Hand-over note after the visit to the radio-survey company

They measure radio coverage along railways and power lines and need a fixed-wing drone for one operator. They expect to take 200 a year.

**Payload.** A sealed measuring pack of up to 0.8 kg and about 400 cm³. It needs no window, and they will shape it to suit our bay. It draws 1 A at 22.2 V and has a serial port. Pack and battery must be changed in the field without tools.

**Flight.** 30 minutes at 80 km/h with the full payload. Their chargers and packs are six-cell lithium, 22.2 V, with XT60 plugs. We choose the capacity.

**Size and mass.**
- Span: one-metre class, 1.1 m at most over everything.
- Mass: 2.1 kg at most with battery, without payload.
- Transport: it travels in a case with a floor of 1,050 x 380 mm. Every piece must lie flat in it, and one hand tool must be enough to take the drone apart.

**Launch and landing.** There is no runway and no room in the van for a launcher. One person must get it into the air with the full payload. It comes down on rough grass several times a day.

**Links.** The operator wants live digital video looking forward, with nothing in the picture. Control must run at 868 MHz, and the autopilot must work with their ArduPilot ground software.

**Faults.** A short circuit in the motor or its controller must not take the flight controls with it.

**Weather.** They fly through showers and on summer days of 35 °C.

The designer's answer:

**What the visit fixes**

Loaded, I reckon with 2.7 kg: about 1.9 kg of aircraft and 0.8 kg of payload, so 26.5 N. I take a 4 g pull-up as the flight load. Cruise needs about 140 W with the electronics (estimate), without the payload's 22 W. Half an hour from 80 % of a pack is 140 x 0.5 / 0.8 = 88 Wh, so the pack is 22.2 V, 4 Ah (88.8 Wh), 580 g.

**Decisions**

1. **Propeller behind the wing, tail on two booms.** A propeller in the nose would stand in the picture. A single tail boom would have to pass the propeller's hub. Two booms 256 mm apart leave a 178 mm propeller 39 mm on each side. A tailless wing would save the booms, but the tail gives pitch control a long lever, which helps when the load changes.

2. **Taper taken from the trailing edge.** The hinge line sweeps 30° forward and the leading edge only 22 mm over the panel. One straight tube can then cross both panels at y = 45 (y runs aft from the root's leading edge). With a leading edge swept back 30°, that tube would leave the wing 45 / tan 30° = 78 mm from the root. Here it reaches 164 mm into each panel.

3. **Payload close to the balance point.** The bay's centroid lies at y = -12. Unloaded, the centre of mass is at y = 26. With 0.8 kg aboard, the battery is set 15 mm aft: (1.9 x 26 + 0.58 x 15 - 0.8 x 12) / 2.7 = 18. The neutral point is estimated at 45 to 50 and the mean chord is 252 mm, so the margin stays between 8 and 13 %. The bay is 59 to 77 mm wide, 106 long and 58 high, or 444 cm³.

4. **Two plug-in spars.** The main spar is an 8 x 6 mm carbon tube, bare where it crosses the root. A panel lifts about 10 N at 1 g, centred 0.15 m from the root. At 4 g that is 6 N m on 34.4 mm³, or 174 MPa with the main spar alone, against 600 MPa or more in compression for carbon tube with lengthwise fibres (handbook). A second tube 112 mm behind it stops the panel turning. One M3 screw a side locks each panel, and a five-pin plug mates as the panel slides home.

5. **Cored foam bodies.** Fuselage and wing panels are each two halves of bead foam, with walls of about 5 and 4 mm. Laid-up shells would need hand work on every aircraft. Solid foam would carry weight where it does little. The halves meet on one flat plane, so every pocket opens towards the mould.

6. **A winding that protects the propeller.** A 7 inch propeller of this kind is limited to 145,000 / 7 = 20,700 rpm. At 800 rpm per volt, a fresh 25.2 V pack gives 20,160 rpm unloaded. A 900 winding would reach 22,680 and leave the limit to software. Full throttle at rest needs 0.18 to 0.23 N m (estimate); the motor gives 0.25 lasting and 0.4 for 5 s. Speed and lasting torque both pass by under a tenth, so the winding must be bought at 820 rpm per volt at most, and the torque measured. Two ball bearings carry the shaft, and a milled aluminium bracket braces the 3 mm firewall with two cheeks.

7. **Control surfaces.** At 145 km/h, the estimated top speed in level flight, the dynamic pressure is 990 Pa. I let all of it act on each surface.
   - Elevon: 990 Pa x 0.0125 m² x 0.0165 m = 0.20 N m. Servo and linkage give 0.35 lasting and 0.9 peak.
   - Elevator: 990 x 0.0094 x 0.0195 = 0.18 N m. Its drive gives 0.15 lasting and 0.45 peak, so full throw at top speed is for short moments only; the autopilot must still be set to reduce it with airspeed.
   
   The elevon hinge is swept and its servo shaft is not, so both pushrod ends are ball links. There is no rudder; the elevons bank it into turns.

8. **Flat sandwich booms.** Each is a 5 mm spruce core between two 0.5 mm plywood facings, 31 mm deep. A tail load of 8 N a boom, 0.20 m behind the fuselage's end, gives 1.6 N m there. An open cell leaves 552 mm³ of core, so 2.9 MPa, where clear spruce bears about 70 (handbook). Both booms sit on the ends of the fuselage's spar sleeves, so wing and tail share one reference.

9. **Separate supplies.** The motor's branch leaves the power board through its own fuses. The servo, autopilot, video and payload branches are protected separately. The total is at most 34 + 3 = 37 A, through 60 A plugs.

10. **Air in, rain out.** A scoop feeds the boards and louvres let the air out over the speed controller. Gutters under both shed rain sideways, and the bays drain through the underside. The video transmitter stands on a nylon cradle, off the foam, because its case runs hot.

**Making 200 a year**

- Bead foam in two-part moulds: fuselage and wing halves.
- Laser cutting: foam tail surfaces and tip fins, spruce and plywood booms, plywood trays, acrylic light guides, ABS skid.
- Routing: cedar elevons and elevator, and the phenolic laminate motor base.
- Nylon powder printing: main and side hatches, scoop, nose, side frames, ribs, sockets, horns, wire guide and holders. Most have lips and hollows that would need support in filament.
- Filament printing in PETG: rear hatch, front cover, hatch frame, knobs and servo trays, each with a flat face for the bed.
- Milling: the motor bracket in 6061-T6, anodised.
- Circuit board making: the power board in FR4.
- Bought: carbon tubes, glass rods, motor, propeller, servos, links, battery, electronics, film, tape and fasteners.

**Leads**

- Wing leads run through tunnels to sockets at the roots.
- The elevator lead follows the left boom and plugs into the board.
- The video antennas stand upright, clear of the carbon spars.

**Assembly and service**

1. Thread the straps round their trays. Glue trays, sleeves and motor base into the lower half, glue in receiver and antennas, and close it with the upper.
2. Fit boards, hatch frames, nose and motor.
3. Bond the booms onto the sleeves in a jig, then slide on the finished tail.
4. Slide in the spars, then the panels, and lock them.
5. Fit propeller, battery and hatches; balance.

One knob opens the main hatch. The wing locks lie under the side hatches and take a 2.5 mm key.

**Check against the brief**

The larger pack, the hook for a launch cord and the folding propeller, named under flight time, launch and landing, are not yet in the model below; all three hold up its release.

- Span: met, 1,000 mm of the 1,100 allowed.
- Case: met on the floor of 1,050 x 380 mm, with the spars drawn out. The fuselage with tail is 950 x 286 mm, and a panel is about 395 x 330 mm.
- Dismantling with one tool: met, as the 2.5 mm key frees both panels and the spars then slide out.
- Mass: to be weighed. I budgeted 1.65 kg; the estimate is about 1.9 kg, or 2.05 with the larger pack, under the 2.1 kg limit. Hook and longer bay must fit into those 50 g, or the printed parts must be lightened.
- Payload: met, with 444 cm³ for about 400, 1 A at 22.2 V and a serial port. A pack of density 1 fills the bay at about 440 g.
- Changes without tools: met, with knob, straps and plugs.
- Six-cell packs with XT60 plugs: met.
- 30 minutes at 80 km/h: missed with the 4 Ah pack. 88.8 x 0.8 / 140 gives 30.4 minutes, but only 26 with the payload's 22 W on top. A 5 Ah pack must go in: 111 x 0.8 / 162 gives 32.9 minutes, still to be flown: with the pack's added weight, the whole draw may reach 177 W at most. It needs a longer bay and a new balance.
- Launch by one person: missed, and the weakest point. Thrust on a fresh pack is about 13 N (estimate), half the loaded weight. With a lift coefficient of 1.2 on 0.22 m², it stalls near 46 km/h, or 47 with the larger pack. Loaded, it would need a firm throw into wind, which swings the arm past the running propeller. A pegged rubber cord, which stows in the case, must launch it instead, by a hook in the belly, with the motor held off until the cord is clear.
   - Pull: to bring 2.85 kg to 15 m/s (54 km/h) takes 0.5 x 2.85 x 15² = 321 J, or about 400 J with drag and climb. Over 15 m of stretch the cord would start at 2 x 400 / 15 = 53 N, which gives 18.6 m/s² at most. The stalling speed of 13.1 m/s then takes at least 0.7 s. Lift grows with the square of speed, so the aircraft sinks 5/12 x 9.81 x 0.7² = 2.0 m by then, about the height of a raised hand. The cord must pull harder over a shorter way.
   - Still to be worked out and flown: pull and stretch, the hook's hold in the foam, and the battery's hold against the pull. The hook must also sit far enough aft to let the nose rise, yet not stand below the skid.
- Landing on grass: missed in part. The skid takes the belly, but a blade stopped upright reaches 33 mm below it. The motor brake cannot choose the blade's angle, so operators carry spare propellers. A folding propeller must replace the rigid one, so that its blades trail clear of the grass; whether it bears 20,160 rpm has to be checked. How many landings the 0.8 mm skid lasts is also open; if too few, it needs thicker sheet.
- Digital video, 868 MHz control and ArduPilot: met.
- Nothing in the picture: to be tested. The propeller is out of it, but a wide lens would see the nose fairing. A lens sees from perhaps 4 mm behind its front. A fairing that rose to 5.5 mm below the axis, 15.5 mm ahead of that point, would leave only 2 x 19.5 = 39° of height. The fairing is therefore kept low: its front edge lies 11.8 mm below the axis and 19.8 mm ahead, which leaves arctan (11.8 / 19.8), about 31°. The camera's lens covers 55° in height, or 27.5° below the axis, which is narrower than a usual flight lens.
- Motor fault: to be tested with a short. The motor's branch has its own fuses, but the pack's voltage dips until they open, and only the autopilot's supply has a store. If the servos falter, theirs need one too.
- Showers: to be tested. Water is led away, but servos and motor are not sealed. Should a servo fail wet, sealed ones must replace them.
- 35 °C: to be tested. The transmitter stays on low power until armed. Where a part overheats in flight, its air inlet must grow.

design.py (build123d, millimetres) builds the pieces and their assembly, and ends with product, the parts list, where each made piece names the folder of its shop programs. Its other words: bodies: what moves as one, the first standing still; joins: how the copies of a body hold; joints: a tree, each at 0 in the pose drawn; loops: pins that close a linkage; cables: drawn only; order: each copy with the way it comes from, and how far; show: about six seconds of the product at work; yearly: how many are made in a year; spec: the ratings, loads, sizes and flows of such a product; drives: what moves each axis; tools: tool points with their payload; balances: it walks, flies, swims or balances. Part 1 of 4:

FILE: design.py
"""Mini Drak: a 1 m forward-swept fixed-wing pusher drone with a twin-boom tail.

x runs along the span (the left wing lies at +x), y aft from the root leading edge, z up from the belly skid.
"""
import functools
import math

from build123d import *


def tan(degrees):
    return math.tan(math.radians(degrees))


def along(a, b, x):
    """The y at x on the line through the points a and b."""
    return a[1] + (b[1] - a[1]) * (x - a[0]) / (b[0] - a[0])


def both(half):
    """A closed outline, symmetric about x = 0, from its +x half."""
    return [*half, *((-x, y) for x, y in half[::-1] if x)]


SIDES = (1, -1)
LOW = (Align.CENTER, Align.CENTER, Align.MIN)
HIGH = (Align.CENTER, Align.CENTER, Align.MAX)

# ---- Layout
SPAN = 1000
CHORD_Z = 44  # chord plane, where the foam halves meet
BODY_HALF, BOOM_T, RIB_T, FIN_T = 128, 6, 2, 5
BOOM_X = BODY_HALF + BOOM_T / 2
RIB_X = BODY_HALF + BOOM_T
ROOT_X, TIP_X = RIB_X + RIB_T, SPAN / 2 - FIN_T
DRAFT, SHUT_DRAFT = 2, 3  # of the foam's pockets, and of its end faces, on which the mould shuts
PRINT_PLAY, LEAD_IN = 0.3, 0.5
THROW = 20  # of each control surface, both ways

# ---- Fuselage
DECK_Z, SKID_T, BODY_WALL = 70, 0.8, 5
NOSE_Y, TAIL_Y, ROOT_TAIL_Y = -291, 277, 287
BELLY_HALF = 30
# y, half width, deck's half width, top, belly, wing's height at mid span and at the root, blend from nose (0) to wing (1)
BODY_ROWS = [
    (-295, 45, 39, 71, 13, 12, 8, 0), (-230, 51, 41, 71, 6, 12, 8, 0), (-180, 57, 42, 71, 1, 12, 7, 0.05),
    (-140, 63, 43, 71, 0, 12, 6, 0.15), (-105, 69, 44, 71, 0, 12, 6, 0.25), (-72, 76, 44, 71, 0, 12, 5, 0.4),
    (-43, 85, 45, 71, 0, 12, 4, 0.55), (-22, 95, 45, 71, 0, 12, 4, 0.7), (-8, 111, 45, 71, 0, 12, 3, 0.85),
    (0, 128, 45, 71, 0, 12, 3, 0.95), (9, 138, 45, 71, 0, 13, 5, 1), (30, 140, 45, 71, 0, 15, 11, 1),
    (60, 140, 45, 71, 0, 16, 14, 1), (100, 140, 45, 71, 2, 16, 16, 1), (175, 140, 44, 71, 13, 13, 13, 1),
    (215, 140, 43, 71, 19, 10, 10, 1), (250, 140, 40, 68, 25, 7, 7, 1), (292, 140, 37, 63, 31, 4, 3, 1)]
# A section's control points from the deck or belly outward: share of the width, share of the height
NOSE_TOP = [(0, 1), (0.35, 1), (0.55, 0.85), (0.7, 0.65), (0.85, 0.45), (0.97, 0.25)]
WING_TOP = [(0, 1), (0.06, 1), (0.13, 0.35), (0.23, 0), (0.55, 0), (0.97, 0)]
NOSE_BOTTOM = [(0, 1), (0.35, 1), (0.65, 0.87), (0.82, 0.65), (0.92, 0.42), (0.98, 0.2)]
WING_BOTTOM = [(0, 1), (0.11, 1), (0.19, 0.5), (0.3, 0), (0.55, 0), (0.97, 0)]
NOTCH_HALF, NOTCH_Y = 28, 226
TROUGH_X, TROUGH_Y, TROUGH_Z = (60, 96), 222, 46.5  # shallow scoops beside the motor
BAY_HALF, BAY_END_Y = 57, 212
SIDE_CELL_X = (63, 122)
SIDE_CELLS_Y, FILLET_CELL = [(53, 182), (189, 240)], [(63, -32), (78, -14), (100, 6), (122, 16), (122, 37), (63, 37)]
SIDE_FLOOR_Z = 39
OPENING, REAR_OPENING_HALF = [(29, -211), (29, -96), (42.2, -6), (42.2, 39.5)], 39  # under the main and the rear hatch
ROOT_WINDOWS = [(1, 105, 141, 9.5), (-1, 105, 141, 9.5), (1, 168, 180, 7)]  # side, from y, to y, height: wing locks and sockets, elevator lead
TUNNEL_Y, REAR_TUNNEL_Y, TUNNEL_H = 110, 174, {1: 6, -1: 4.5}  # from the side bays to the main bay
TUNNELS = [(1, TUNNEL_Y, 16), (-1, TUNNEL_Y, 16), (1, REAR_TUNNEL_Y, 12)]  # side, y, and a width that lets a plug through
TAIL_REBATE = (2.5, 1.3)  # along the left root, for the elevator lead: depth and half height
BELLY_DRAINS_Y, SIDE_DRAINS, DRAIN_D, LIMBER_HALF = (-120, 62), [(94, 139), (94, 166)], 4, 3  # rain runs through gaps in the ribs to these holes
PHASE_WAY = (22, 15)  # for the phase wires
BODY_PEGS = [(64, -45), (54, 220)]
PEG_D, PEG_H = 5, 3
NOSE_RODS, NOSE_ROD_L = {1: (36.5, -280, 66), -1: (18, -176, 3.9)}, 216  # front ends of the upper and the lower pair
GPS_Y, GPS_SIZE = -274, (20, 20, 8)  # under the deck, ahead of the battery
SKID_SIZE, SKID_Y = (56, 220), -35

# ---- Spars and rods
SPAR_D, SPAR_BORE, SLEEVE_D, SLEEVE_BORE = 8, 6, 9, 8.1
SPARS = {"Main": (45, 300), "Rear": (157, 225)}  # y, half length
ROD_D, SPAR_END_PLAY = 2, 0.2  # the spars end against foam, which gives
BODY_SLEEVE_L = 2 * RIB_X - 1  # the fuselage's sleeves run on through both booms, as their bushes

# ---- Wing
ROOT_CHORD, TIP_LEAD_Y, HINGE_SWEEP, TIP_TOE = 285, -22, 30, 1.5
WING_HEIGHTS = {ROOT_X: (16, 12), TIP_X: (8, 6)}  # above and below the chord plane
EDGE_HALF, EDGE_BELOW, REAR_SLOPE, FLAT_FROM = 3, 3.5, 5, 0.6  # the top is flat from 0.6 of the chord to the blunt hinge edge
WING_WALL, WEB = 4, 6
WING_RODS = {"Front": ((140, 81), (489, 22)), "Rear": ((140, 222), (488, 41))}
WING_BAYS_X = [(142, 205), (211, 302), (308, 390), (396, 475)]
WING_PEGS = [(208, 85), (393, 33)]
LIGHT_ENDS, LIGHT_W, LIGHT_T, LIGHT_TIP, LIGHT_POINT = ((141, 263), (461, 66)), 6, 1.5, 32, 1.6  # a straight strip between two pointed light guides
LIGHT_REBATE_X, LIGHT_REBATE = 139, [(266, 43), (254, 43), (253.5, 47.4), (171, 54.4), (139, 48.5)]  # open along the root for the light's lead: y and z of its floor
FILM_T, RIDGE_W, RIDGE_H = 0.1, 3.5, 0.4
TIP_FIN = [(-23, 41), (-23, 46), (-8, 50), (52, 60), (152, 62), (153, 59), (139, 41), (143, 29), (110, 29), (0, 37)]
ELEVON = [(3, 1), (407, 1), (372, 39), (3, 27)]  # along the hinge and aft of it
ELEVON_T, ELEVON_TAPER, BEVEL, BEVEL_LAND = 2 * EDGE_HALF, 6.5, 30, 0.8
WING_PLUG_AT, WING_PLUG_SIZE, WING_PLUG_NOSE = (131, 47.5), (16, 7), (13.6, 4.6)  # y and z; width and height
RIB_WINDOWS = [(24, 45, 24, 11), (77, 46, 46, 19), (*WING_PLUG_AT, *(size + 0.4 for size in WING_PLUG_SIZE)), (186, 45.5, 40, 14), (229, 45, 38, 8)]  # y, z, length, height
LEAD_Y, LEAD_W, SLACK_ROOM = WING_PLUG_AT[0], 10, (140, 97)  # way of the servo lead, and where the room for its slack begins
LEAD_NOTCH_W, SERVO_RIM = 5, 4.6  # the lead drops in with the servo, through a notch in the bare rim on its inboard side
PLUG_POCKET, PLUG_POCKET_Z = (152, 56, 100), {1: 54, -1: 37}  # behind the root rib's large window: to x, from y, to y; roof and floor
SERVO_SOCKET_AT, SERVO_SOCKET, SERVO_PLUG, SERVO_PLUG_IN = (141.5, 74), (10, 18, 4), (8, 15, 2.7), 7  # three pins at 2.54 mm; its mouth faces forward
TAPE_W, ELEVON_TAPE_W, TAPE_T, HINGE_GAP = 12, 15, 0.1, 1


def lead_y(x):
    return along((ROOT_X, 0), (TIP_X, TIP_LEAD_Y), x)


def hinge_y(x):
    return ROOT_CHORD - (x - ROOT_X) * tan(HINGE_SWEEP)


def hinge_plane(side=1):
    """The flat rear top of a wing, over its film: x along the hinge (outboard on the left wing, inboard on the right), y aft."""
    return Plane((side * ROOT_X, ROOT_CHORD, CHORD_Z + EDGE_HALF + FILM_T), x_dir=(1, -side * tan(HINGE_SWEEP), 0),
                 z_dir=(side * tan(HINGE_SWEEP) * tan(REAR_SLOPE), tan(REAR_SLOPE), 1))


def tip_plane(side=1):
    """The inner face of a tip fin, which toes in toward the tail: x along the aircraft, y upward, z toward +x."""
    return Plane((side * (TIP_X + (TIP_LEAD_Y - 2) * tan(TIP_TOE)), 0, 0), x_dir=(-side * tan(TIP_TOE), 1, 0), z_dir=(1, side * tan(TIP_TOE), 0))


# ---- Elevon servos and linkage
SERVO_SIZE, SERVO_AT = (31, 35, 10), (170.5, 125, 53.5)
SERVO_LUG, SERVO_LUG_T = 6.5, 1.5
SERVO_HOLES = (SERVO_SIZE[0] - SERVO_LUG, SERVO_SIZE[1] - SERVO_LUG)
TRAY_WALL, WELL_W, WELL_L = 1.6, 16, 41
ARM_X, ARM_T, ARM_R, ARM_LEAN = 189, 2, 15, 24
BALL_D, BALL_REACH, BALL_NECK = 5, 4, 3
LINK_L, LINK_D, LINK_THREAD, PUSHROD_D = 19, 4, 9, 5
LINK_X = ARM_X + ARM_T + BALL_REACH
ARM_BALL = Vector(LINK_X, SERVO_AT[1] + ARM_R * math.sin(math.radians(ARM_LEAN)), SERVO_AT[2] + ARM_R * math.cos(math.radians(ARM_LEAN)))
HORN_BALL = Vector(LINK_X, ARM_BALL.Y + 132, ARM_BALL.Z)
PUSHROD_L = HORN_BALL.Y - ARM_BALL.Y - 2 * LINK_L
HORN_FOOT, HORN_FOOT_T, HORN_PLATE = (20, 17), 3, (20, 12)
HORN_AT = (52, 18)  # the foot's middle, along the hinge and aft of it
HORN_R, HORN_BASE_T, HORN_SCREW_PITCH, HORN_HOLE_D = 3.5, 5, 14, 2.2
HORN_EYE_T = 3.5  # the ball stands beside the blade, so the pushrod twists it
HORN_HOLES = [(HORN_AT[0] + side * HORN_SCREW_PITCH / 2, HORN_AT[1]) for side in SIDES]

# ---- Booms and tail
BOOM_Z, BOOM_END_Y = (30, 61), 538
BOOM_END = [(440, 30), (470, 38), (BOOM_END_Y, 38), (BOOM_END_Y, 48), (458, 48), (446, 61)]  # inside the tail socket
BOOM_NOSE = [(0, 47), (14, 54), (45, 59), (90, 61)], [(0, 41), (14, 36), (45, 32), (90, 30)]
FACING_T, BOOM_NOTCHES, NOTCH_DEPTH = 0.5, [(9, 14), (21, 30)], 1.5  # the notches lie in the nose's top
BOOM_WAY = (104, 143, 38, 54)  # through core and facings, for the wing's tongue and plug: y and z ranges
BOOM_CELLS = [(15, 34, 39.5, 49.5), (58, 96, 36.5, 54), *((y, y + 56, 35, 56) for y in range(170, 400, 63))]  # in the core, shut by the facings
SOCKET_Y, SOCKET_WALL, SOCKET_LIP, GLUE_GAP = 410, 1, 4, 0.2
TAIL_LEAD_Y, ELEVATOR_Y, TAIL_END_Y = 456, 542, 581
TAIL_T, TAIL_TOP_Z, ELEVATOR_HALF, ELEVATOR_TAPER = 5, 46, 124, 4
TAIL_HALF = BODY_HALF - GLUE_GAP - SOCKET_WALL
FIN_CANT, FIN_ROOT, FIN_GROOVE = 12, (130.6, 50), 5
TAIL_FIN = [(454, 0), (ELEVATOR_Y + 0.5, 0), (ELEVATOR_Y + 0.5, -9), (TAIL_END_Y, -4), (558, 48), (469, 48), (437, 16), (437, 13.2), (454, 13.2)]  # y, height above its root
STRIP_T = 1  # carbon strips on edge along the tailplane's front and rear carry its lift to the booms
MICRO_SIZE, MICRO_AT = (21, 23, 12), (19, 473, TAIL_TOP_Z + 6)
MICRO_SHAFT_Y, MICRO_ARM_X, MICRO_ARM_R, MICRO_LEAN = 467, 3, 13, -12
STOPPER_AT = Vector(0, MICRO_SHAFT_Y + MICRO_ARM_R * math.sin(math.radians(MICRO_LEAN)), MICRO_AT[2] + MICRO_ARM_R * math.cos(math.radians(MICRO_LEAN)))
CLEVIS_AT = Vector(0, 553, STOPPER_AT.Z)
CLEVIS_L, CLEVIS_PIN_D, CLEVIS_HOLE_D, WIRE_D, WIRE_L = 24, 1.6, 1.65, 2, 78
TAIL_HORN_Y, TAIL_HORN_FOOT, TAIL_HORN_FOOT_T = 16, (12, 17), 1.2  # its foot's middle, aft of the hinge
HORN_PEG_D, HORN_PEG_L, PEG_HOLE_D, HORN_PEG_PITCH = 2.8, 2.5, 3.2, 7
HORN_PEGS = [(0, TAIL_HORN_Y + side * HORN_PEG_PITCH / 2) for side in SIDES]
TAIL_LEAD_HOLE, TAIL_LEAD_D = (22, 477), 10  # under the servo, for its plug
LEAD_TAPE_L, BOOM_LEAD_Z, LEAD_TAPES_AT = 70, 37, (350, 70)  # tape over the elevator lead: y on the left boom, x under the tailplane

# ---- Hatches
HATCH_T, FRAME_T, LIP_H = 1.2, 2, 7.5
HATCH_Z = DECK_Z + HATCH_T
HATCH_HALF, SEAM_Y, REAR_HATCH_Y = 44.5, 54, 218
COVER_HALF, COVER_Y = 34.8, (-285, -211)
MAIN_HATCH = [(34.3, COVER_Y[1] + PRINT_PLAY), (35.4, -65), (HATCH_HALF, -6), (HATCH_HALF, SEAM_Y - PRINT_PLAY)]
KEEL, KEEL_PLAY, CROSS_RIB_Y = [(-206.5, 7), (-140, 18), (-45, 18), (35, 9)], 0.5, -72  # y and depth of the main hatch's lips
PANEL_SIZE, PANEL_Y = (33, 14), -11
COVER_SEAMS_Y, SEAM_W, SEAM_DEPTH, DIMPLE_Y, DIMPLE_D = (-280.7, -277.5, -215.6), 0.6, 0.4, -228, 4.5
COVER_SEAM_X, SIDE_SEAM_INSET, COVER_SLIT = 32, 1.5, (23, 1.2, -288.5)  # the slit lies between pod and cover: length, width, y
INLET = [(2, -259), (3.2, -249), (5.4, -238), (11, -225), (7, -221)]
TAB_X, TAB_SIZE = 19, (10, 6, 1.2)  # tongues under the front cover
MAIN_KNOB_Y, REAR_KNOB, BRIDGE_SCREW = 45, (31, 207.5), (34.5, 60)
FRAME_HALF, FRAME_Y, BRIDGE_END_Y = 43, (39, 216), 65
REAR_HATCH_LIP = [(28, REAR_HATCH_Y), (18, 221)]  # its rear edge stands out between the knobs
LOUVRE_W, LOUVRE_Y, LOUVRE_PITCH, LOUVRES, FRONT_LOUVRE_Y, LOUVRE_LUG = 31, 189.4, 2.8, 6, 177.5, (18.7, 183.5, 5, 2.4)
EYE = [(15, 139), (6, 126), (10, 123), (13.5, 128)]
EYE_DEPTH, EYE_FLOOR = 3, 0.8  # the eyes lie over the boards and are blind
SCOOP_HALF, SCOOP_Y, SCOOP_L, SCOOP_H, SCOOP_CROWN = 27.5, 61, 24, 9, (20.5, 17)
# A V under the scoop and one under the louvres shed the rain beside boards and speed controller: from y, to y, half length, upright wall
GUTTERS, GUTTER_WALL = [(66, 80, 36, LIP_H), (175, 199, 28.5, 1)], 1
KNOB_D, KNOB_H, KNOB_FLOOR, KNOB_FLUTES = 11, 9, 5.6, 12
KEEPER_D, KEEPER_T, KEEPER_ROOM = 6.4, 0.6, (7.2, 1)  # a retaining washer on a knob's screw, and its recess in the frame
INSERT_D, INSERT_L, BOSS_D, BOSS_H = 4, 4, 8, 7
SIDE_PLANE = Plane((95, 92, 60), x_dir=(1, 0, 0), z_dir=(0, tan(2), 1))  # seat of the left side hatch, from its front edge
SIDE_HALF, SIDE_L, SIDE_STRIP, SIDE_SEAM_Y, SIDE_KNOB_Y = 28.5, 93.5, 11, 4.8, 86
SIDE_OPENING, LEDGE_T = (23.5, 14, 81), 3.5  # half width, from y, to y; foam under the frame
SIDE_INLET = [(1, 21), (2, 30), (4, 38), (7.5, 42.5), (6.5, 44)]
DUCT_DEPTH = 3.5  # of the side inlets' ramps
CHUTE_END, CHUTE_RIM, CHUTE_HANGER = 71, 1.3, (60, 63)  # carries each inlet's rain past the radios and the rear spar, while the air spills over its rims
SIDE_SLASH = [(6, 67), (7, 66.5), (17, 75), (15.5, 77.5)]
LOCK_AT, LOCK_W, LOCK_DROP, LOCK_T = (17, 21), 11, 6.6, 5.4  # wing lock, on the side hatch's seat
LOCK_FLOAT, LOCK_FLOOR, WASHER_D, WASHER_T = 1.1, 2.5, 9, 0.8  # its screw and wide washer float by more than foam, boom and prints stray
LOCK_INSERT_L, LOCK_KNURL, LOCK_FLANGE = 5, (4.1, 3.5), (7, 0.8)  # set from below: the screw draws its flange against the tongue

# ---- Nose pod
POD_WALL, POD_CORNER = 1.4, 7
POD_ROWS = [(NOSE_Y - 0.5, 47, 11, 72), (-304, 47, 11, 72), (-341, 48, 21, 61), (-366, 35.5, 33, 49)]  # y, half width, bottom, top
POD_TIP = (-369, 28, 35, 47.5)
POD_NOTCH = [(11, -361.5), (27, -370), (27, -380)]
HOOD_HALF, HOOD_Z, HOOD_Y = (19.5, 16.2), (59, 77), (-339, -336)  # at its foot and at its top
FAIRING_ROWS = [(-337, 8.5, 61, 8), (-348, 12.5, 55, 5), (-357, 15, 50.5, 5), (-361.3, 13, 49.2, 4)]  # y, half width, middle's height, half height; stays 30 degrees below the lens's axis
CAMERA_W, CAMERA_AT, LENS_D, LENS_L = 19, (0, -323, 65), 14, 13
BULKHEAD_T, SPIGOT_L, POD_SCREW = 1.2, 11, (24, -297)
LENS_ROOM_Y, LENS_WEB = -353.5, [(-335.5, 72.6), (-341.5, 72.6), (-341.5, 73.6), (-335.5, 76)]  # where the hollow round the lens ends; a web over the lens
CHIN_HALF, CHIN_Y, CHIN_Z = 12.5, -364, (35.5, 46.5)  # a lip under the fairing
# The pitot mouth lies in the chin, where the cheeks gather the air; a tube across the nose, open in both flanks, gives the static pressure
PITOT_D, PITOT_L, PITOT_Z, PITOT_COLLAR, PITOT_POST_Y = 4, 40, 41, (5.5, 1.5), (-336, -327)
STATIC_D, STATIC_Y, STATIC_HALF, STATIC_TEE_X = 3, -268, 47.5, -27
AIRSPEED_SIZE, AIRSPEED_Y, HOSE_X, HOSE_Z, NIPPLE_D, NIPPLE_L = (20, 18, 1.6), -302, 2.5, 6, 2, 5
SHELF_Z = PITOT_Z - HOSE_Z

# ---- Propeller drive
MOTOR_Y, MOTOR_Z, MOTOR_D, MOTOR_L = 284, 56, 34, 21
MOTOR_PCD, SHAFT_D, SHAFT_L, SHAFT_CLEAR_D = 19, 5, 17, 9  # four M3 on 19 mm, M5 propeller shaft
MOTOR_FOOT, STATOR, STATOR_Z, BEARING, BEARINGS_Z = 5.5, (28, 10), 7, (5, 11, 5), (0.5, 12.5)  # 2810 stator, 685 bearings
PROP_D, PROP_PITCH, PROP_ANGLE, HUB_D, HUB_L = 178, 152, 34, 14, 8
BLADE_ROOT_ANGLE, BLADE_RIDGE_D = 36, 1.3
BLADE = [(5, 8, 5), (15, 11, 3), (30, 16, 2.2), (46, 18, 1.8), (62, 18, 1.4), (77, 14, 1.1), (PROP_D / 2, 10, 0.9)]  # radius, chord, thickness
BASE_T, BASE_HALF, BASE_Y, BASE_R, RAIL_X, RAIL_Y = 3, 38, (215, 276), 2, 18.5, 240
BRACKET_HALF, BRACKET_Y, BRACKET_H, FOOT_T, FIREWALL_T = 27.5, 250, 24, 3, 3
CHEEK_X, CHEEK_T, CHEEK_H, BRACKET_R = (17.5, 13.5), 2.5, 6, 3.5  # inner face at the front and at the firewall
SHOULDER = ((BRACKET_HALF, 8), (17.5, BRACKET_H))  # the firewall narrows toward its top: x and height
RAIL_SCREW_X, RAIL_SCREWS_Y, GUIDE_Y = 23.7, (256, 271), 245
GUIDE_SIZE, GUIDE_Z, GUIDE_RIM, GUIDE_T = (39, 23), 55.5, 4, 5
BULLET_D, BULLET_L, BULLET_PITCH, BULLET_Y, BULLET_Z = 5, 25, 6.5, 237, 53

# ---- Battery, payload and avionics
# Balance: the neutral point lies at y = 45 to 50 and the mean chord is 252. With the battery against its stop the centre of mass lies
# at y = 26 without payload, a margin of 8 to 10 %. With 0.8 kg the battery is set 15 further aft, which gives y = 18 and 11 to 13 %.
PLY_T = 3
BATTERY_SIZE, BATTERY_Y = (50, 145, 45), -174
BATTERY_TILT, BATTERY_SLIDE = 6, 42  # it is slid in nose down, over its socket and under the front cover, to its stop
# The payload's room follows the hatch, between two stops and inside the straps: 59 to 77 wide, 106 long and 58 high.
# Its 444 cm3 hold 0.8 kg at 1.8 g/cm3, the density of a battery.
PAYLOAD_ROOM, PAYLOAD_H, PAYLOAD_Y = [(29.5, -68), (38.6, -6), (38.6, 38.5)], 58, -12  # half width and y; height; the room's centre
STOP_HALF, STOP_L, STOP_Z = 18, 8, 35
BATTERY_TRAY = [(24, -222), (31, -206), (31, -92)]
BATTERY_TRAY_Z, BATTERY_RIBS_Y = 11, (-215, -157, -100)
PAYLOAD_TRAY_HALF, PAYLOAD_TRAY_Y, PAYLOAD_TRAY_Z, PAYLOAD_TRAY_T, PAYLOAD_RIBS_Y = 31, (-84, 37.5), 6.6, 2, (-76, -15, 35)
PAD_X, PAD_W, PAD_T, PADS = 19.2, 8, 1.5, {"Battery": (-160, 110), "Payload": (-15, 96)}  # y and length
STRAP_W, STRAP_T, BATTERY_STRAPS_Y, PAYLOAD_STRAPS_Y = 16, 1.5, (-190, -125), {"Front": -42, "Rear": 11}
XT60_SIZE, XT60_POLE, XT60_GRIP = (16, 16, 8), 3.6, 7.5
XT60_AT, XT60_FLANGE, XT60_PITCH, XT60_HOOD = (0, -76.5, 22), (34, 10, 2), 25, (15.6, 9, 11.5)  # panel XT60, mouth upward
HOLDER_WALL, HOLDER_SKIN, HOLDER_TOP_Z, HOLDER_PEG_X, HOLDER_PEG_D = 3, 1.6, 31, 10, 4
OUTLET_SIZE = (6, 10, 16)  # the payload's socket for supply and data, mouth upward beside the XT60
AVIONICS_HALF, AVIONICS_Y, AVIONICS_Z = 26, (92, 198), 24
AVIONICS_RIBS_Y = (114, 150, 194)
STACK_Y, STACK_PITCH, STANDOFFS = 114, 30.5, (6, 18)  # 30.5 mm flight controller pattern
BOARD_HALF, BOARD_Y, BOARD_T, BOARD_CORNER = 34, (-48, 37), 1.6, 2  # from the stack's middle; it lifts out between bridge and rear spar
BOARD_Z = AVIONICS_Z + PLY_T + STANDOFFS[0]
CONTROLLER_Z = BOARD_Z + BOARD_T + STANDOFFS[1]
ESC_SIZE, ESC_Y = (44, 30, 11), 180  # behind the rear spar, so that it lifts straight out
ESC_PLUG_AT, TIE_X, TIE_SIZE = (-5, SPARS["Rear"][0], CHORD_Z + SLEEVE_D / 2), 8, (2.5, 1)  # its XT60 lies on the rear spar's sleeve
VTX_SIZE, VTX_AT, VTX_PITCH, VTX_LUG_T = (34, 34, 12), (89, 135), 25.5, 2.5  # 25.5 mm pattern
CRADLE_Z, CRADLE_H, POST_D, PILOT_D = 36.5, 4.5, 5.5, 1.9  # air passes under the video transmitter
RECEIVER_SIZE, RECEIVER_AT = (13, 22, 4), (-105, 134)
ANTENNAS_AT, ANTENNA_Z, ANTENNA_SIZE = ((47.5, -14), (36, 190)), 27, (5, 32)  # upright on foam steps, clear of the carbon spars
DIPOLE_SIZE, DIPOLE_AT, NOSE_DIPOLE_Z = (3, 80, 2.5), (-68.5, 102), 23  # one along the aircraft and one across it
# On the power board, from the stack's middle
POWER_PADS = {"battery plus": (-8, -43), "battery minus": (10.5, -43), "controller plus": (0.5, -31), "controller minus": (10.5, -31)}
PAD_HOLE_D, SOCKETS_Y = 3.75, 32.6
SOCKETS = {"right wing": (-25.2, SOCKETS_Y), "autopilot": (-5.6, SOCKETS_Y), "elevator": (11.2, SOCKETS_Y), "left wing": (25.2, SOCKETS_Y), "video": (28.5, -12),
           "payload": (-28.5, -15.5)}
TRAY_TOP_Z, PAYLOAD_TRAY_TOP_Z = BATTERY_TRAY_Z + PLY_T, PAYLOAD_TRAY_Z + PAYLOAD_TRAY_T



def prism(points, z0, z1, radius=0, draft=0):
    """An outline drawn out from z0 to z1, with round corners, narrowing by the draft."""
    with BuildPart() as part:
        with BuildSketch(Plane.XY.offset(z0)) as sketch:
            Polygon(*counterclockwise(points), align=None)
            if radius:
                fillet(sketch.vertices(), radius)
        extrude(amount=z1 - z0, taper=draft)
    return part.part


def counterclockwise(points):
    area = sum(a[0] * b[1] - b[0] * a[1] for a, b in zip(points, [*points[1:], points[0]]))
    return list(points) if area > 0 else list(points)[::-1]


def corners(x0, x1, y0, y1):
    return [(x0, y0), (x1, y0), (x1, y1), (x0, y1)]


def block(x0, x1, y0, y1, z0, z1):
    return Solid.make_box(abs(x1 - x0), abs(y1 - y0), abs(z1 - z0), Plane((min(x0, x1), min(y0, y1), min(z0, z1))))


def rod(start, end, d):
    run = Vector(end) - Vector(start)
    return Solid.make_cylinder(d / 2, run.length, Plane(start, z_dir=run))


def slit(start, end, d, up):
    """A round-bottomed slit for a rod from start to end, open upward (up = 1) or downward (-1)."""
    run = Vector(end) - Vector(start)
    with BuildPart() as part:
        with BuildSketch(Plane(start, x_dir=run.cross(Vector(0, 0, -up)), z_dir=run)):
            with Locations((0, 2 * d)):
                SlotCenterToCenter(4 * d, d, rotation=90)
        extrude(amount=run.length)
    return part.part


def outboard(up):
    """All that lies above (up = 1) or below (-1) the chord plane, outboard of the left wing's drafted root face."""
    root = Plane((ROOT_X, 0, CHORD_Z), z_dir=(1, 0, -up * tan(SHUT_DRAFT)))
    return block(0, SPAN, -SPAN, SPAN, CHORD_Z, CHORD_Z + up * CHORD_Z).split(root, Keep.TOP)


def cell(points, up, radius=3):
    """A drafted core that rises from the joint face into the upper (up = 1) or lower (-1) half."""
    with BuildPart() as part:
        with BuildSketch(Plane.XY.offset(CHORD_Z - up)) as sketch:
            Polygon(*counterclockwise(points), align=None)
            fillet(sketch.vertices(), radius)
        extrude(amount=up * 44, taper=DRAFT / 2)
    return part.part


def peg(x, y, play=0):
    return Solid.make_cone(PEG_D / 2 + play, PEG_D / 2 - 0.5 + play, PEG_H + 1 + 3 * play, Plane((x, y, CHORD_Z - 1)))


def smooth_rows(rows, count):
    """Rows at even steps along the outline, on curves through the given rows that never overshoot them."""
    steps = [math.hypot(b[0] - a[0], 1.5 * (b[1] - a[1])) for a, b in zip(rows, rows[1:])]
    rates = [[(v - u) / h for u, v in zip(a, b)] for a, b, h in zip(rows, rows[1:], steps)]
    slopes = [rates[0], *([2 * p * q / (p + q) if p * q > 0 else 0 for p, q in zip(a, b)] for a, b in zip(rates, rates[1:])), rates[-1]]
    out = []
    for i in range(count):
        s, k = i * sum(steps) / (count - 1), 0
        while k < len(steps) - 1 and s > steps[k]:
            s, k = s - steps[k], k + 1
        t, h = s / steps[k], steps[k]
        out.append([(1 + 2 * t) * (1 - t) ** 2 * a + t * (1 - t) ** 2 * h * p + t * t * (3 - 2 * t) * b + t * t * (t - 1) * h * q
                    for a, b, p, q in zip(rows[k], rows[k + 1], slopes[k], slopes[k + 1])])
    return out


def spline(points):
    """A cubic spline that the points steer."""
    spans = len(points) - 3
    return Edge.make_bspline(points, [0] * 3 + [k / spans for k in range(spans + 1)] + [1] * 3, 3)


def body_section(row, wall):
    """The fuselage across one row: flat deck, shoulder, wing blend, bilge and flat belly; with a wall, the room inside."""
    y, half, deck, top, belly, mid, root, blend = row
    flanks = []
    for up, flat, height, nose, wing in ((1, deck, top - CHORD_Z, NOSE_TOP, WING_TOP), (-1, BELLY_HALF, CHORD_Z - belly, NOSE_BOTTOM, WING_BOTTOM)):
        levels = [h if up > 0 else 0.7 * h + 0.9 for h in (mid, mid, mid, mid, mid, root)]
        points = []
        for (nose_x, nose_z), (wing_x, wing_z), level in zip(nose, wing, levels):
            x = flat + (half - flat) * (nose_x + blend * (wing_x - nose_x))
            z = (1 - blend) * nose_z * height + blend * (level + wing_z * (height - level))
            points.append((x - 0.9 * wall, up * max(z - wall, 1.5)))
        flanks.append(points)
    edge = min(0.5 * flanks[0][-1][1], -0.5 * flanks[1][-1][1])
    flank = [*flanks[0], *((half - wall, z) for z in (edge, 0, -edge)), *flanks[1][::-1]]
    left, right = ([Vector(side * x, y, CHORD_Z + z) for x, z in flank] for side in SIDES)
    return Wire([spline(left), Edge.make_line(left[-1], right[-1]), spline(right[::-1]), Edge.make_line(right[0], left[0])])


@functools.cache
def body_loft(wall=0):
    return Solid.make_loft([body_section(row, wall) for row in smooth_rows(BODY_ROWS, 44)])


def body_skin(up):
    """The outside of one half: the loft, trimmed at deck or belly, nose, roots, trailing edge and motor notch."""
    plan = both([(BODY_HALF, NOSE_Y), (BODY_HALF, ROOT_TAIL_Y), (TROUGH_X[1], TAIL_Y), (NOTCH_HALF, TAIL_Y), (NOTCH_HALF, NOTCH_Y)])
    with BuildPart() as skin:
        add(body_loft())
        with BuildSketch(Plane((0, 0, CHORD_Z), x_dir=(up, 0, 0), z_dir=(0, 0, up))):
            Polygon(*counterclockwise(plan), align=None)
        extrude(amount=DECK_Z - CHORD_Z if up > 0 else CHORD_Z - SKID_T, taper=SHUT_DRAFT, mode=Mode.INTERSECT)
    return skin.part


def nose_rod_ends(up, side):
    x, y, z = NOSE_RODS[up]
    return (side * x, y, z), (side * x, y + NOSE_ROD_L, z)


def on_side(shape, side):
    """A shape built on the left side hatch's seat, put in place on either side."""
    placed = shape.moved(SIDE_PLANE.location)
    return placed if side > 0 else placed.mirror(Plane.YZ)


def side_frame_outline(play=0):
    """The side hatch's frame, whose front strip runs out to the boom."""
    x, boom = SIDE_HALF + play, BODY_HALF - SIDE_PLANE.origin.X + (1 if play else -0.2)
    return [(-x, -play), (boom, -play), (boom, SIDE_STRIP - 2 + play), (x, SIDE_STRIP - 2 + play), (x, SIDE_L + play), (-x, SIDE_L + play)]


@functools.cache
def body_outside(up):
    """One half of the fuselage with all that is sunk into its outside."""
    with BuildPart() as half:
        add(body_skin(up))
        if up > 0:
            sunk = [prism(corners(-FRAME_HALF - 0.2, FRAME_HALF + 0.2, FRAME_Y[0] - 0.2, FRAME_Y[1] + 0.2), DECK_Z - FRAME_T, DECK_Z + 1, 3),
                    block(-HOOD_HALF[0] + 1, HOOD_HALF[0] - 1, NOSE_Y - 1, COVER_Y[0], DECK_Z - FRAME_T, DECK_Z + 1)]
            ramp = [(INLET[0][1] - 1, DECK_Z + 1), (INLET[0][1] - 1, DECK_Z - 0.5), (OPENING[0][1] + 2, DECK_Z - 2), (OPENING[0][1] + 2, DECK_Z + 1)]
            sunk += [side_prism(ramp, -INLET[3][0] - 1, INLET[3][0] + 1), rod((0, DIMPLE_Y, DECK_Z - 2.2), (0, DIMPLE_Y, DECK_Z), DIMPLE_D)]
            for side in SIDES:
                sunk.append(block(side * (TAB_X - TAB_SIZE[0] / 2 - 1), side * (TAB_X + TAB_SIZE[0] / 2 + 1), COVER_Y[1] - TAB_SIZE[1] - 1, OPENING[0][1] + 2,
                                  DECK_Z - 2.6, DECK_Z + 1))
                sunk.append(on_side(prism(side_frame_outline(0.2), -FRAME_T, 8), side))
                sunk.append(trough(side))
            add(sunk, mode=Mode.SUBTRACT)
    return half.part


def side_prism(points, x0, x1):
    """An outline in y and z drawn out from x0 to x1."""
    with BuildPart() as part:
        with BuildSketch(Plane.YZ.offset(x0)):
            Polygon(*counterclockwise(points), align=None)
        extrude(amount=x1 - x0)
    return part.part


def trough(side):
    x0, x1 = TROUGH_X
    with BuildPart() as part:
        for y, z in ((TROUGH_Y, TROUGH_Z + 9), (TAIL_Y + 3, TROUGH_Z + 0.5)):
            with BuildSketch(Plane.XZ.offset(-y)):
                Polygon(*counterclockwise([(side * x, z + h) for x, h in ((x0, 0), (x1 - 4, 0), (x1 + 8, 8), (x0 - 7, 8))]), align=None)
        loft(ruled=True)
    return part.part


@functools.cache
def body_room(up):
    """What the core leaves free in one half: bays, cells, channels and hatch openings."""
    cells = [corners(-BAY_HALF, BAY_HALF, NOSE_Y - 3, BAY_END_Y)]
    cells += [corners(side * SIDE_CELL_X[0], side * SIDE_CELL_X[1], y0, y1) for side in SIDES for y0, y1 in SIDE_CELLS_Y]
    cells += [[(side * x, y) for x, y in FILLET_CELL] for side in SIDES]
    ways = [rod((-BODY_HALF - 2, y, CHORD_Z), (BODY_HALF + 2, y, CHORD_Z), SLEEVE_D + 0.1) for y, _ in SPARS.values()]
    ways.append(rod((-BAY_HALF, STATIC_Y, CHORD_Z), (BAY_HALF, STATIC_Y, CHORD_Z), STATIC_D + 0.1))
    ways += [slit(*nose_rod_ends(up, side), ROD_D, -up) for side in SIDES]
    if up > 0:
        pads = [block(-BODY_HALF, BODY_HALF, NOSE_Y - 8, TAIL_Y, DECK_Z - BODY_WALL, SPAN),
                *(on_side(block(-SIDE_HALF - 3, SIDE_HALF + 3, -3, SIDE_L, -FRAME_T - LEDGE_T, 8), side) for side in SIDES)]
        rear = corners(-REAR_OPENING_HALF, REAR_OPENING_HALF, OPENING[-1][1] - 10, BAY_END_Y)
        ways += [*(prism(points, DECK_Z + 1, DECK_Z - 14, 4, -DRAFT) for points in (both(OPENING), rear)),
                 prism(corners(-PHASE_WAY[0] / 2, PHASE_WAY[0] / 2, BAY_END_Y - 5, NOTCH_Y + 2), CHORD_Z - 1, CHORD_Z + PHASE_WAY[1], 0, DRAFT)]
        half, y0, _ = SIDE_OPENING
        for side in SIDES:
            ways.append(on_side(prism(corners(-half - 0.5, half + 0.5, y0 - 1, SIDE_KNOB_Y + BOSS_D / 2 + 0.5), -FRAME_T + 0.5, -12, 1, -3), side))
            ways += [peg(side * x, y, 0.1) for x, y in BODY_PEGS]
        ways += [prism(corners(side * (SIDE_CELL_X[1] - 8), side * (BODY_HALF + 2), a, b), CHORD_Z - 1, CHORD_Z + height, 0, DRAFT) for side, a, b, height in ROOT_WINDOWS]
    else:
        ribs = [*((y, BATTERY_TRAY_Z) for y in BATTERY_RIBS_Y), *((y, PAYLOAD_TRAY_Z) for y in PAYLOAD_RIBS_Y), *((y, AVIONICS_Z) for y in AVIONICS_RIBS_Y)]
        steps = [(corners(side * LIMBER_HALF, side * (BAY_HALF + 2), y - 4.5, y + 4.5), z) for y, z in ribs for side in SIDES]
        stops = (BATTERY_Y - BATTERY_SIZE[1] / 2 + 0.6 - STOP_L, PAYLOAD_ROOM[-1][1] - 0.3)  # their drafted faces meet battery and payload
        steps += [(corners(-STOP_HALF, STOP_HALF, y, y + STOP_L), STOP_Z) for y in stops]
        steps += [(corners(x - 5, BAY_HALF + 2, y - 6, y + 6), ANTENNA_Z) for x, y in ANTENNAS_AT]
        pads = [prism(points, 0, z, 0, DRAFT) for points, z in steps]
        pads += [block(side * (SIDE_CELL_X[0] - 2), side * BODY_HALF, SIDE_CELLS_Y[0][0] - 2, SIDE_CELLS_Y[0][1] + 2, 0, SIDE_FLOOR_Z) for side in SIDES]
        pads += [prism(corners(side * (SIDE_CELL_X[1] - 5), side * BODY_HALF, LEAD_Y - 8, LEAD_Y + 8), SIDE_FLOOR_Z - 1, CHORD_Z + 2, 0, DRAFT) for side in SIDES]  # under the wing sockets
        half, floor = PAYLOAD_TRAY_HALF + 3, PAYLOAD_TRAY_Z - STRAP_T - 0.4
        ways += [prism(corners(-half, half, y - STRAP_W / 2 - 1, y + STRAP_W / 2 + 1), floor, BATTERY_TRAY_Z, 1, -DRAFT) for y in PAYLOAD_STRAPS_Y.values()]
        ways.append(prism(corners(-BASE_HALF - 0.1, BASE_HALF + 0.1, BASE_Y[0] - 0.1, TAIL_Y + 2), CHORD_Z - BASE_T, CHORD_Z + 1))
        half = VTX_SIZE[0] / 2 - 0.5
        ways.append(prism(corners(-half, half, -half, half), CRADLE_Z, SIDE_FLOOR_Z + 1, 2, -DRAFT).moved(Pos(*VTX_AT, 0)))
        drains = [*((0, y, 0) for y in BELLY_DRAINS_Y), *((side * x, y, SIDE_FLOOR_Z - 8) for side in SIDES for x, y in SIDE_DRAINS)]
        ways += [rod(at, (*at[:2], at[2] + 9), DRAIN_D) for at in drains]
    for side, y, width in TUNNELS:
        tunnel = [(y + way * (width / 2 - inset), CHORD_Z + up * z) for way, inset, z in ((-1, 0, -1), (1, 0, -1), (1, 0.5, TUNNEL_H[up]), (-1, 0.5, TUNNEL_H[up]))]
        ways.append(side_prism(tunnel, *sorted((side * (BAY_HALF - 4), side * (SIDE_CELL_X[0] + 4)))))
    ways.append(block(BODY_HALF - TAIL_REBATE[0], BODY_HALF + 1, REAR_TUNNEL_Y - 2, ROOT_TAIL_Y + 1, CHORD_Z - TAIL_REBATE[1], CHORD_Z + TAIL_REBATE[1]))
    with BuildPart() as room:
        add([cell(points, up) for points in cells])
        add(pads, mode=Mode.SUBTRACT)
        add(body_loft(BODY_WALL), mode=Mode.INTERSECT)
        add(ways)
    return room.part


def body_pegs():
    return [peg(side * x, y) for side in SIDES for x, y in BODY_PEGS]


def make_fuselage_top():
    with BuildPart() as half:
        add(body_outside(1))
        add(body_room(1), mode=Mode.SUBTRACT)
    return half.part


def make_fuselage_bottom():
    with BuildPart() as half:
        add(body_outside(-1))
        add(body_room(-1), mode=Mode.SUBTRACT)
        add(body_pegs())
    return half.part


def aerofoil(x, at=None, film=0):
    """The wing's section at the root or the tip, drawn at x or at another place along the span, bare or over its film."""
    above, below = WING_HEIGHTS[x]
    chord = hinge_y(x) - lead_y(x)
    flat = [(share, EDGE_HALF + (1 - share) * chord * tan(REAR_SLOPE)) for share in (1, FLAT_FROM, FLAT_FROM - 0.14)]
    nose = [(0.26, 1.06 * above), (0.09, 0.75 * above), (0, 0.3 * below), (0, 0), (0, -0.55 * below), (0.09, -0.86 * below), (0.26, -1.08 * below), (0.52, -0.92 * below),
            (1, -EDGE_BELOW)]
    points = [Vector(x if at is None else at, lead_y(x) - film + share * (chord + 2 * film), CHORD_Z + z + film * ((z > 0) - (z < 0))) for share, z in flat + nose]
    return Wire([Edge.make_line(points[0], points[1]), spline(points[1:]), Edge.make_line(points[-1], points[0])])


@functools.cache
def wing_loft(film=0):
    return Solid.make_loft([aerofoil(x, film=film) for x in (ROOT_X, TIP_X)], ruled=True)


@functools.cache
def wing_skin():
    return wing_loft().split(tip_plane(), Keep.BOTTOM)


def wing_z(x, y, up):
    """The height of the left wing's top (up = 1) or underside (-1)."""
    heights = [point.Z for point, _ in wing_skin().find_intersection_points(Axis((x, y, 0), (0, 0, 1)))]
    return max(heights) if up > 0 else min(heights)


@functools.cache
def wing_rod_ends(name, up):
    """A glass rod lies straight in its slit, just under the skin."""
    start, end = (Vector(x, y, wing_z(x, y, up)) for x, y in WING_RODS[name])
    hollow = max(0, *(up * (spot.Z - wing_z(spot.X, spot.Y, up)) for spot in (start + (end - start) * k / 4 for k in (1, 2, 3))))
    return tuple(Vector(spot.X, spot.Y, round(spot.Z - up * (ROD_D / 2 + hollow + 0.1), 1)) for spot in (start, end))

def light_plane(side=1):
    """The bed of a light strip: x along it from its root end."""
    start, end = (Vector(side * x, y, CHORD_Z + EDGE_HALF + (hinge_y(x) - y) * tan(REAR_SLOPE) - LIGHT_T - 0.02) for x, y in LIGHT_ENDS)
    return Plane(start, x_dir=end - start, z_dir=hinge_plane(side).z_dir)


LIGHT_L = round(math.dist(*LIGHT_ENDS))


def light_outline(play=0):
    """The bed of the strip, which runs out to a point under each light guide."""
    half, point = LIGHT_W / 2 + play, LIGHT_POINT / 2 + play
    top = [(-play, point), (LIGHT_TIP - play, half), (LIGHT_L - LIGHT_TIP + play, half), (LIGHT_L + play, point)]
    return [*top, *((x, -y) for x, y in top[::-1])]


def tray_outline(play=0, rim=0):
    """The servo's tray with the well for its arm, about the servo's middle; or with a rim on the servo's inboard side."""
    x, y = (size / 2 + PRINT_PLAY + TRAY_WALL + play for size in SERVO_SIZE[:2])
    well, inboard = SERVO_SIZE[0] / 2 + WELL_W + play, -max(x, SERVO_SIZE[0] / 2 + rim)
    return [(inboard, -y), (well, -y), (well, WELL_L - y + 2 * play + 2), (x - 2, WELL_L - y + 2 * play + 2), (x - 2, y), (inboard, y)]


def tray_drain():
    """Under the window in the tray's floor."""
    return rod((*SERVO_AT[:2], CHORD_Z - 14), (*SERVO_AT[:2], CHORD_Z + 1), DRAIN_D)


@functools.cache
def wing_outside(up):
    with BuildPart() as half:
        add(wing_skin())
        add(outboard(up), mode=Mode.INTERSECT)
        add([slit(*wing_rod_ends(name, up), ROD_D, up) for name in WING_RODS], mode=Mode.SUBTRACT)
        if up > 0:
            groove, turn = corners(-1, LIGHT_TIP + 2, -0.9, 0.9), [(1, 0.9), (-9, 0.9), (-9, -4), (-1.5, -3.5), (1, -0.9)]  # for the lead: under the inner guide, and at the root
            add([prism(points, z, 4).moved(light_plane().location) for points, z in ((light_outline(0.2), 0), (groove, -1.4), (turn, -5))], mode=Mode.SUBTRACT)
            (rear, _), (front, _) = LIGHT_REBATE[0], LIGHT_REBATE[-1]
            rebate = side_prism([*LIGHT_REBATE, (front - 2, DECK_Z), (rear + 2, DECK_Z)], ROOT_X - 1, LIGHT_REBATE_X + 2)
            add(rebate.split(Plane((LIGHT_REBATE_X, 0, CHORD_Z), z_dir=(1, 0, -tan(SHUT_DRAFT))), Keep.BOTTOM), mode=Mode.SUBTRACT)
    return half.part


def wing_cells():
    """Cells between the ribs and the webs that lie under spars and rods."""
    front, rear = (functools.partial(along, *ends) for ends in WING_RODS.values())
    main_y, rear_y = (y for y, _ in SPARS.values())
    clear, web = SLEEVE_D / 2 + 2.5, WEB / 2
    a, b, c, d = WING_BAYS_X
    nose = lambda x: lead_y(x) + 11
    bounds = [(a, nose, lambda x: main_y - clear), (b, nose, lambda x: main_y - clear),
              (c, nose, lambda x: front(x) - web), (d, nose, lambda x: front(x) - web),
              (a, lambda x: main_y + clear, lambda x: front(x) - web), ((a[0], a[1] - 4), lambda x: front(x) + web, lambda x: SERVO_AT[1] - 24),
              (a, lambda x: rear_y + clear, lambda x: rear(x) - web), (c, lambda x: front(x) + web, lambda x: rear(x) - web),
              ((d[0], d[1] - 12), lambda x: front(x) + web + 2, lambda x: rear(x) - web),
              *((bay, lambda x: rear(x) + web, lambda x: rear(x) + web + 18) for bay in (a, b))]
    cells = [[(x0, low(x0)), (x1, low(x1)), (x1, high(x1)), (x0, high(x0))] for (x0, x1), low, high in bounds]
    spar_end = SPARS["Rear"][1] + 8
    cells.append([(b[0] + 2, front(b[0]) + web), (b[1], front(b[1]) + web), (b[1], rear(b[1]) - web), (spar_end, rear(spar_end) - web), (spar_end, rear_y - clear),
                  (b[0] + 2, rear_y - clear)])
    return cells


@functools.cache
def wing_room(up):
    ways = [rod((ROOT_X - 2, y, CHORD_Z), (reach + SPAR_END_PLAY, y, CHORD_Z), SLEEVE_D + 0.1) for y, reach in SPARS.values()]
    ways.append(prism(corners(ROOT_X - 2, *PLUG_POCKET), CHORD_Z - up, PLUG_POCKET_Z[up], 0, DRAFT))
    if up > 0:
        plug, notch = WING_PLUG_SIZE[0] / 2 + 0.6, SERVO_AT[0] - SERVO_SIZE[0] / 2 - SERVO_RIM
        ways += [prism(tray_outline(0.1), DECK_Z - 8, CHORD_Z - 1, 1.5, -1).moved(Pos(*SERVO_AT[:2], 0)),
                 prism(corners(notch, SERVO_AT[0], LEAD_Y - LEAD_NOTCH_W / 2, LEAD_Y + LEAD_NOTCH_W / 2), DECK_Z - 8, CHORD_Z + 1, 1, -1),
                 *(prism(corners(x, SERVO_AT[0], y, LEAD_Y + plug), CHORD_Z - 1, CHORD_Z + 9, 0, DRAFT) for x, y in ((ROOT_X - 2, LEAD_Y - plug), SLACK_ROOM)),
                 *(peg(x, y, 0.1) for x, y in WING_PEGS)]
    else:
        ways.append(tray_drain())
    with BuildPart() as room:
        add([cell(points, up) for points in wing_cells()])
        add(wing_skin().moved(Pos(0, 0, -up * WING_WALL)), mode=Mode.INTERSECT)
        add(ways)
    return room.part


def wing_pegs():
    return [peg(x, y) for x, y in WING_PEGS]


@functools.cache
def make_left_wing_top():
    with BuildPart() as half:
        add(wing_outside(1))
        add(wing_room(1), mode=Mode.SUBTRACT)
    return half.part


@functools.cache
def make_left_wing_bottom():
    with BuildPart() as half:
        add(wing_outside(-1))
        add(wing_room(-1), mode=Mode.SUBTRACT)
        add(wing_pegs())
    return half.part


def mirrored(piece):
    with BuildPart() as part:
        add(piece.mirror(Plane.YZ))
    return part.part


def make_right_wing_top():
    return mirrored(make_left_wing_top())


def make_right_wing_bottom():
    return mirrored(make_left_wing_bottom())


@functools.cache
def wing_film():
    """Ironed on round the left panel, over seam, rods and the light's lead, and cut out round servo and light."""
    with BuildPart() as ridges:
        with BuildSketch(Plane.XY.offset(CHORD_Z)):
            for ends in WING_RODS.values():
                Polygon(*counterclockwise([(x, y + side * RIDGE_W / 2) for side in SIDES for x, y in ends[::side]]), align=None)
        extrude(amount=DECK_Z - CHORD_Z)
        add(wing_loft(RIDGE_H), mode=Mode.INTERSECT)
    with BuildPart() as film:
        add([wing_loft(FILM_T), ridges.part])
        add(wing_loft(), mode=Mode.SUBTRACT)
        split(bisect_by=Plane.YZ.offset(ROOT_X + 1))
        split(bisect_by=tip_plane().offset(-0.5), keep=Keep.BOTTOM)
        add([prism(tray_outline(1, SERVO_RIM + 0.2), CHORD_Z, DECK_Z, 2).moved(Pos(*SERVO_AT[:2], 0)), tray_drain()], mode=Mode.SUBTRACT)
        add(prism(light_outline(0.1), 0, 4).moved(light_plane().location), mode=Mode.SUBTRACT)
    return film.part


# ==== Wing fittings

def plate(points, thickness, holes=(), windows=(), radius=0):
    """A flat piece on z = 0; holes are (x, y, d), windows (x0, x1, y0, y1, radius)."""
    with BuildPart() as part:
        with BuildSketch() as sketch:
            Polygon(*counterclockwise(points), align=None)
            if radius:
                fillet(sketch.vertices(), radius)
            for x, y, d in holes:
                with Locations((x, y)):
                    Circle(d / 2, mode=Mode.SUBTRACT)
            for x0, x1, y0, y1, r in windows:
                with Locations(((x0 + x1) / 2, (y0 + y1) / 2)):
                    RectangleRounded(abs(x1 - x0), y1 - y0, r, mode=Mode.SUBTRACT)
        extrude(amount=thickness)
    return part.part


@functools.cache
def make_left_root_rib():
    """Closes the panel's root; its tongue reaches through the boom into the side bay and takes the lock screw."""
    with BuildPart() as rib:
        extrude(Face(aerofoil(ROOT_X, RIB_X)), 2 * RIB_T, dir=(1, 0, 0))
        add([outboard(up) for up in SIDES], mode=Mode.SUBTRACT)
        with BuildSketch(Plane.YZ.offset(RIB_X)):
            with Locations(*((y, CHORD_Z) for y, _ in SPARS.values())):
                Circle(SPAR_D / 2 + PRINT_PLAY)
            for y, z, length, height in RIB_WINDOWS:
                with Locations((y, z)):
                    RectangleRounded(length, height, 2)
        extrude(amount=2 * RIB_T, mode=Mode.SUBTRACT)
        with Locations(*(Plane((RIB_X, y, CHORD_Z), z_dir=(1, 0, 0)) for y, _ in SPARS.values())):
            Cone(SPAR_D / 2 + PRINT_PLAY + LEAD_IN, SPAR_D / 2, PRINT_PLAY + LEAD_IN, align=LOW, mode=Mode.SUBTRACT)
        with BuildSketch(SIDE_PLANE.offset(-LOCK_DROP)):
            reach = RIB_X + RIB_T / 2 - SIDE_PLANE.origin.X - LOCK_AT[0]
            with Locations(LOCK_AT):
                Circle(LOCK_W / 2)
                Rectangle(reach, LOCK_W, align=(Align.MIN, Align.CENTER))
                Circle(INSERT_D / 2, mode=Mode.SUBTRACT)
        extrude(amount=-LOCK_T)
        nose = rib.edges().filter_by(GeomType.CIRCLE).filter_by(lambda edge: abs(edge.radius - LOCK_W / 2) < 0.01)
        chamfer(nose.group_by(lambda edge: round(SIDE_PLANE.to_local_coords(edge @ 0).Z))[-1], 2 * LEAD_IN)  # leads the tongue under the side frame's boss
    return rib.part


def make_right_root_rib():
    return mirrored(make_left_root_rib())


def make_light_guide():
    """Lit from the strip's end, which lies at x = 0."""
    return plate([(0, -LIGHT_W / 2), (LIGHT_TIP, -LIGHT_POINT / 2), (LIGHT_TIP, LIGHT_POINT / 2), (0, LIGHT_W / 2)], LIGHT_T)


def make_tip_fin():
    return plate(TIP_FIN, FIN_T, radius=1)


def flap_thickness(thickness, taper, aft):
    return thickness - (aft - HINGE_GAP) * tan(taper)


def flap(outline, thickness, taper, holes, hole_d):
    """A control surface under z = 0, hinged along x: flat on top, tapered below, bevelled under its hinge."""
    chord = max(y for _, y in outline)
    with BuildPart() as part:
        with BuildSketch():
            Polygon(*counterclockwise(outline), align=None)
            with Locations(*holes):
                Circle(hole_d / 2, mode=Mode.SUBTRACT)
        extrude(amount=-thickness)
        with BuildSketch(Plane.YZ):
            Polygon((0, -flap_thickness(thickness, taper, 0)), (0, -2 * thickness), (chord + 1, -2 * thickness),
                    (chord + 1, -flap_thickness(thickness, taper, chord + 1)), align=None)
            Polygon((HINGE_GAP, -BEVEL_LAND), (0, -BEVEL_LAND), (0, -BEVEL_LAND - thickness), (HINGE_GAP + thickness * tan(BEVEL), -BEVEL_LAND - thickness), align=None)
        extrude(amount=SPAN, both=True, mode=Mode.SUBTRACT)
    return part.part


def make_left_elevon():
    return flap(ELEVON, ELEVON_T, ELEVON_TAPER, HORN_HOLES, HORN_HOLE_D)


def make_right_elevon():
    return mirrored(make_left_elevon())


def hinge_tape(length, width, thickness, lean=0, film=0):
    """lean: of the fixed edge."""
    depth, front, rear = thickness - 0.5, (HINGE_GAP - width) / 2, (HINGE_GAP + width) / 2
    on_flap = [(HINGE_GAP, -BEVEL_LAND), (HINGE_GAP + (depth - BEVEL_LAND) * tan(BEVEL), -depth)]
    edge = film + depth * tan(lean)
    fold = [(HINGE_GAP, 0), *on_flap, *((y - TAPE_T, z) for y, z in on_flap[::-1]), (HINGE_GAP - TAPE_T, -TAPE_T),
            (film + TAPE_T, -TAPE_T), (edge + TAPE_T, -depth), (edge, -depth), (film, 0)]
    return side_prism([(front, 0), (front, TAPE_T), (rear, TAPE_T), (rear, 0), *fold], -length / 2, length / 2)


def horn(seat, at, size, thickness, x, eye, hole, eye_t=ARM_T):
    """A foot on the flap's top, and a blade in the plane of the pushrod that thickens from its eye to the foot."""
    foot = seat.from_local_coords((*at, 0))
    outboard, inboard = ([(base, foot.Z - 2), (base, foot.Z + 3), (top, eye.Z - HORN_R - 1), (top, eye.Z + HORN_R + 1)]
                         for base, top in ((HORN_BASE_T / 2, ARM_T / 2), (-HORN_BASE_T / 2, ARM_T / 2 - eye_t)))
    with BuildPart() as part:
        with BuildSketch(Plane.YZ.offset(x + ARM_T / 2)):
            Polygon((foot.Y - 6.5, foot.Z - 2), (foot.Y + 7, foot.Z - 2), (eye.Y + HORN_R * 0.9, eye.Z + HORN_R * 0.3), (eye.Y - HORN_R * 0.95, eye.Z - HORN_R * 0.2), align=None)
            with Locations((eye.Y, eye.Z)):
                Circle(HORN_R)
                Circle(hole / 2, mode=Mode.SUBTRACT)
        extrude(amount=HORN_BASE_T, both=True)
        with BuildSketch(Plane.XZ.offset(-foot.Y)), Locations((x + ARM_T / 2, 0)):
            Polygon(*outboard, *inboard[::-1], align=None)
        extrude(amount=2 * size[1], both=True, mode=Mode.INTERSECT)
        split(bisect_by=seat.offset(thickness / 2))
        with BuildSketch(seat), Locations(at):
            RectangleRounded(*size, 2)
        extrude(amount=thickness)
    return part.part


def make_left_horn():
    """Two screws draw it onto the elevon, against a plate below."""
    with BuildPart() as part:
        add(horn(hinge_plane(), HORN_AT, HORN_FOOT, HORN_FOOT_T, ARM_X, HORN_BALL, HORN_HOLE_D, HORN_EYE_T))
        with BuildSketch(hinge_plane()), Locations(*HORN_HOLES):
            Circle(HORN_HOLE_D / 2 + 0.1)
        extrude(amount=HORN_FOOT_T, mode=Mode.SUBTRACT)
    return part.part


def make_horn_plate():
    """A wedge under the elevon's taper, which gives the horn's nuts a square seat."""
    edges = [HORN_AT[1] + side * HORN_PLATE[1] / 2 for side in SIDES]
    wedge = [*((y, -flap_thickness(ELEVON_T, ELEVON_TAPER, y)) for y in edges), *((y, -ELEVON_T) for y in edges[::-1])]
    with BuildPart() as part:
        add(side_prism(wedge, -HORN_PLATE[0] / 2, HORN_PLATE[0] / 2))
        with Locations(*((x - HORN_AT[0], y) for x, y in HORN_HOLES)):
            Hole(HORN_HOLE_D / 2 + 0.1, ELEVON_T + 1)
    return part.part


def make_right_horn():
    return mirrored(make_left_horn())


def servo_holes():
    return [(a * SERVO_HOLES[0] / 2, b * SERVO_HOLES[1] / 2) for a in SIDES for b in SIDES]
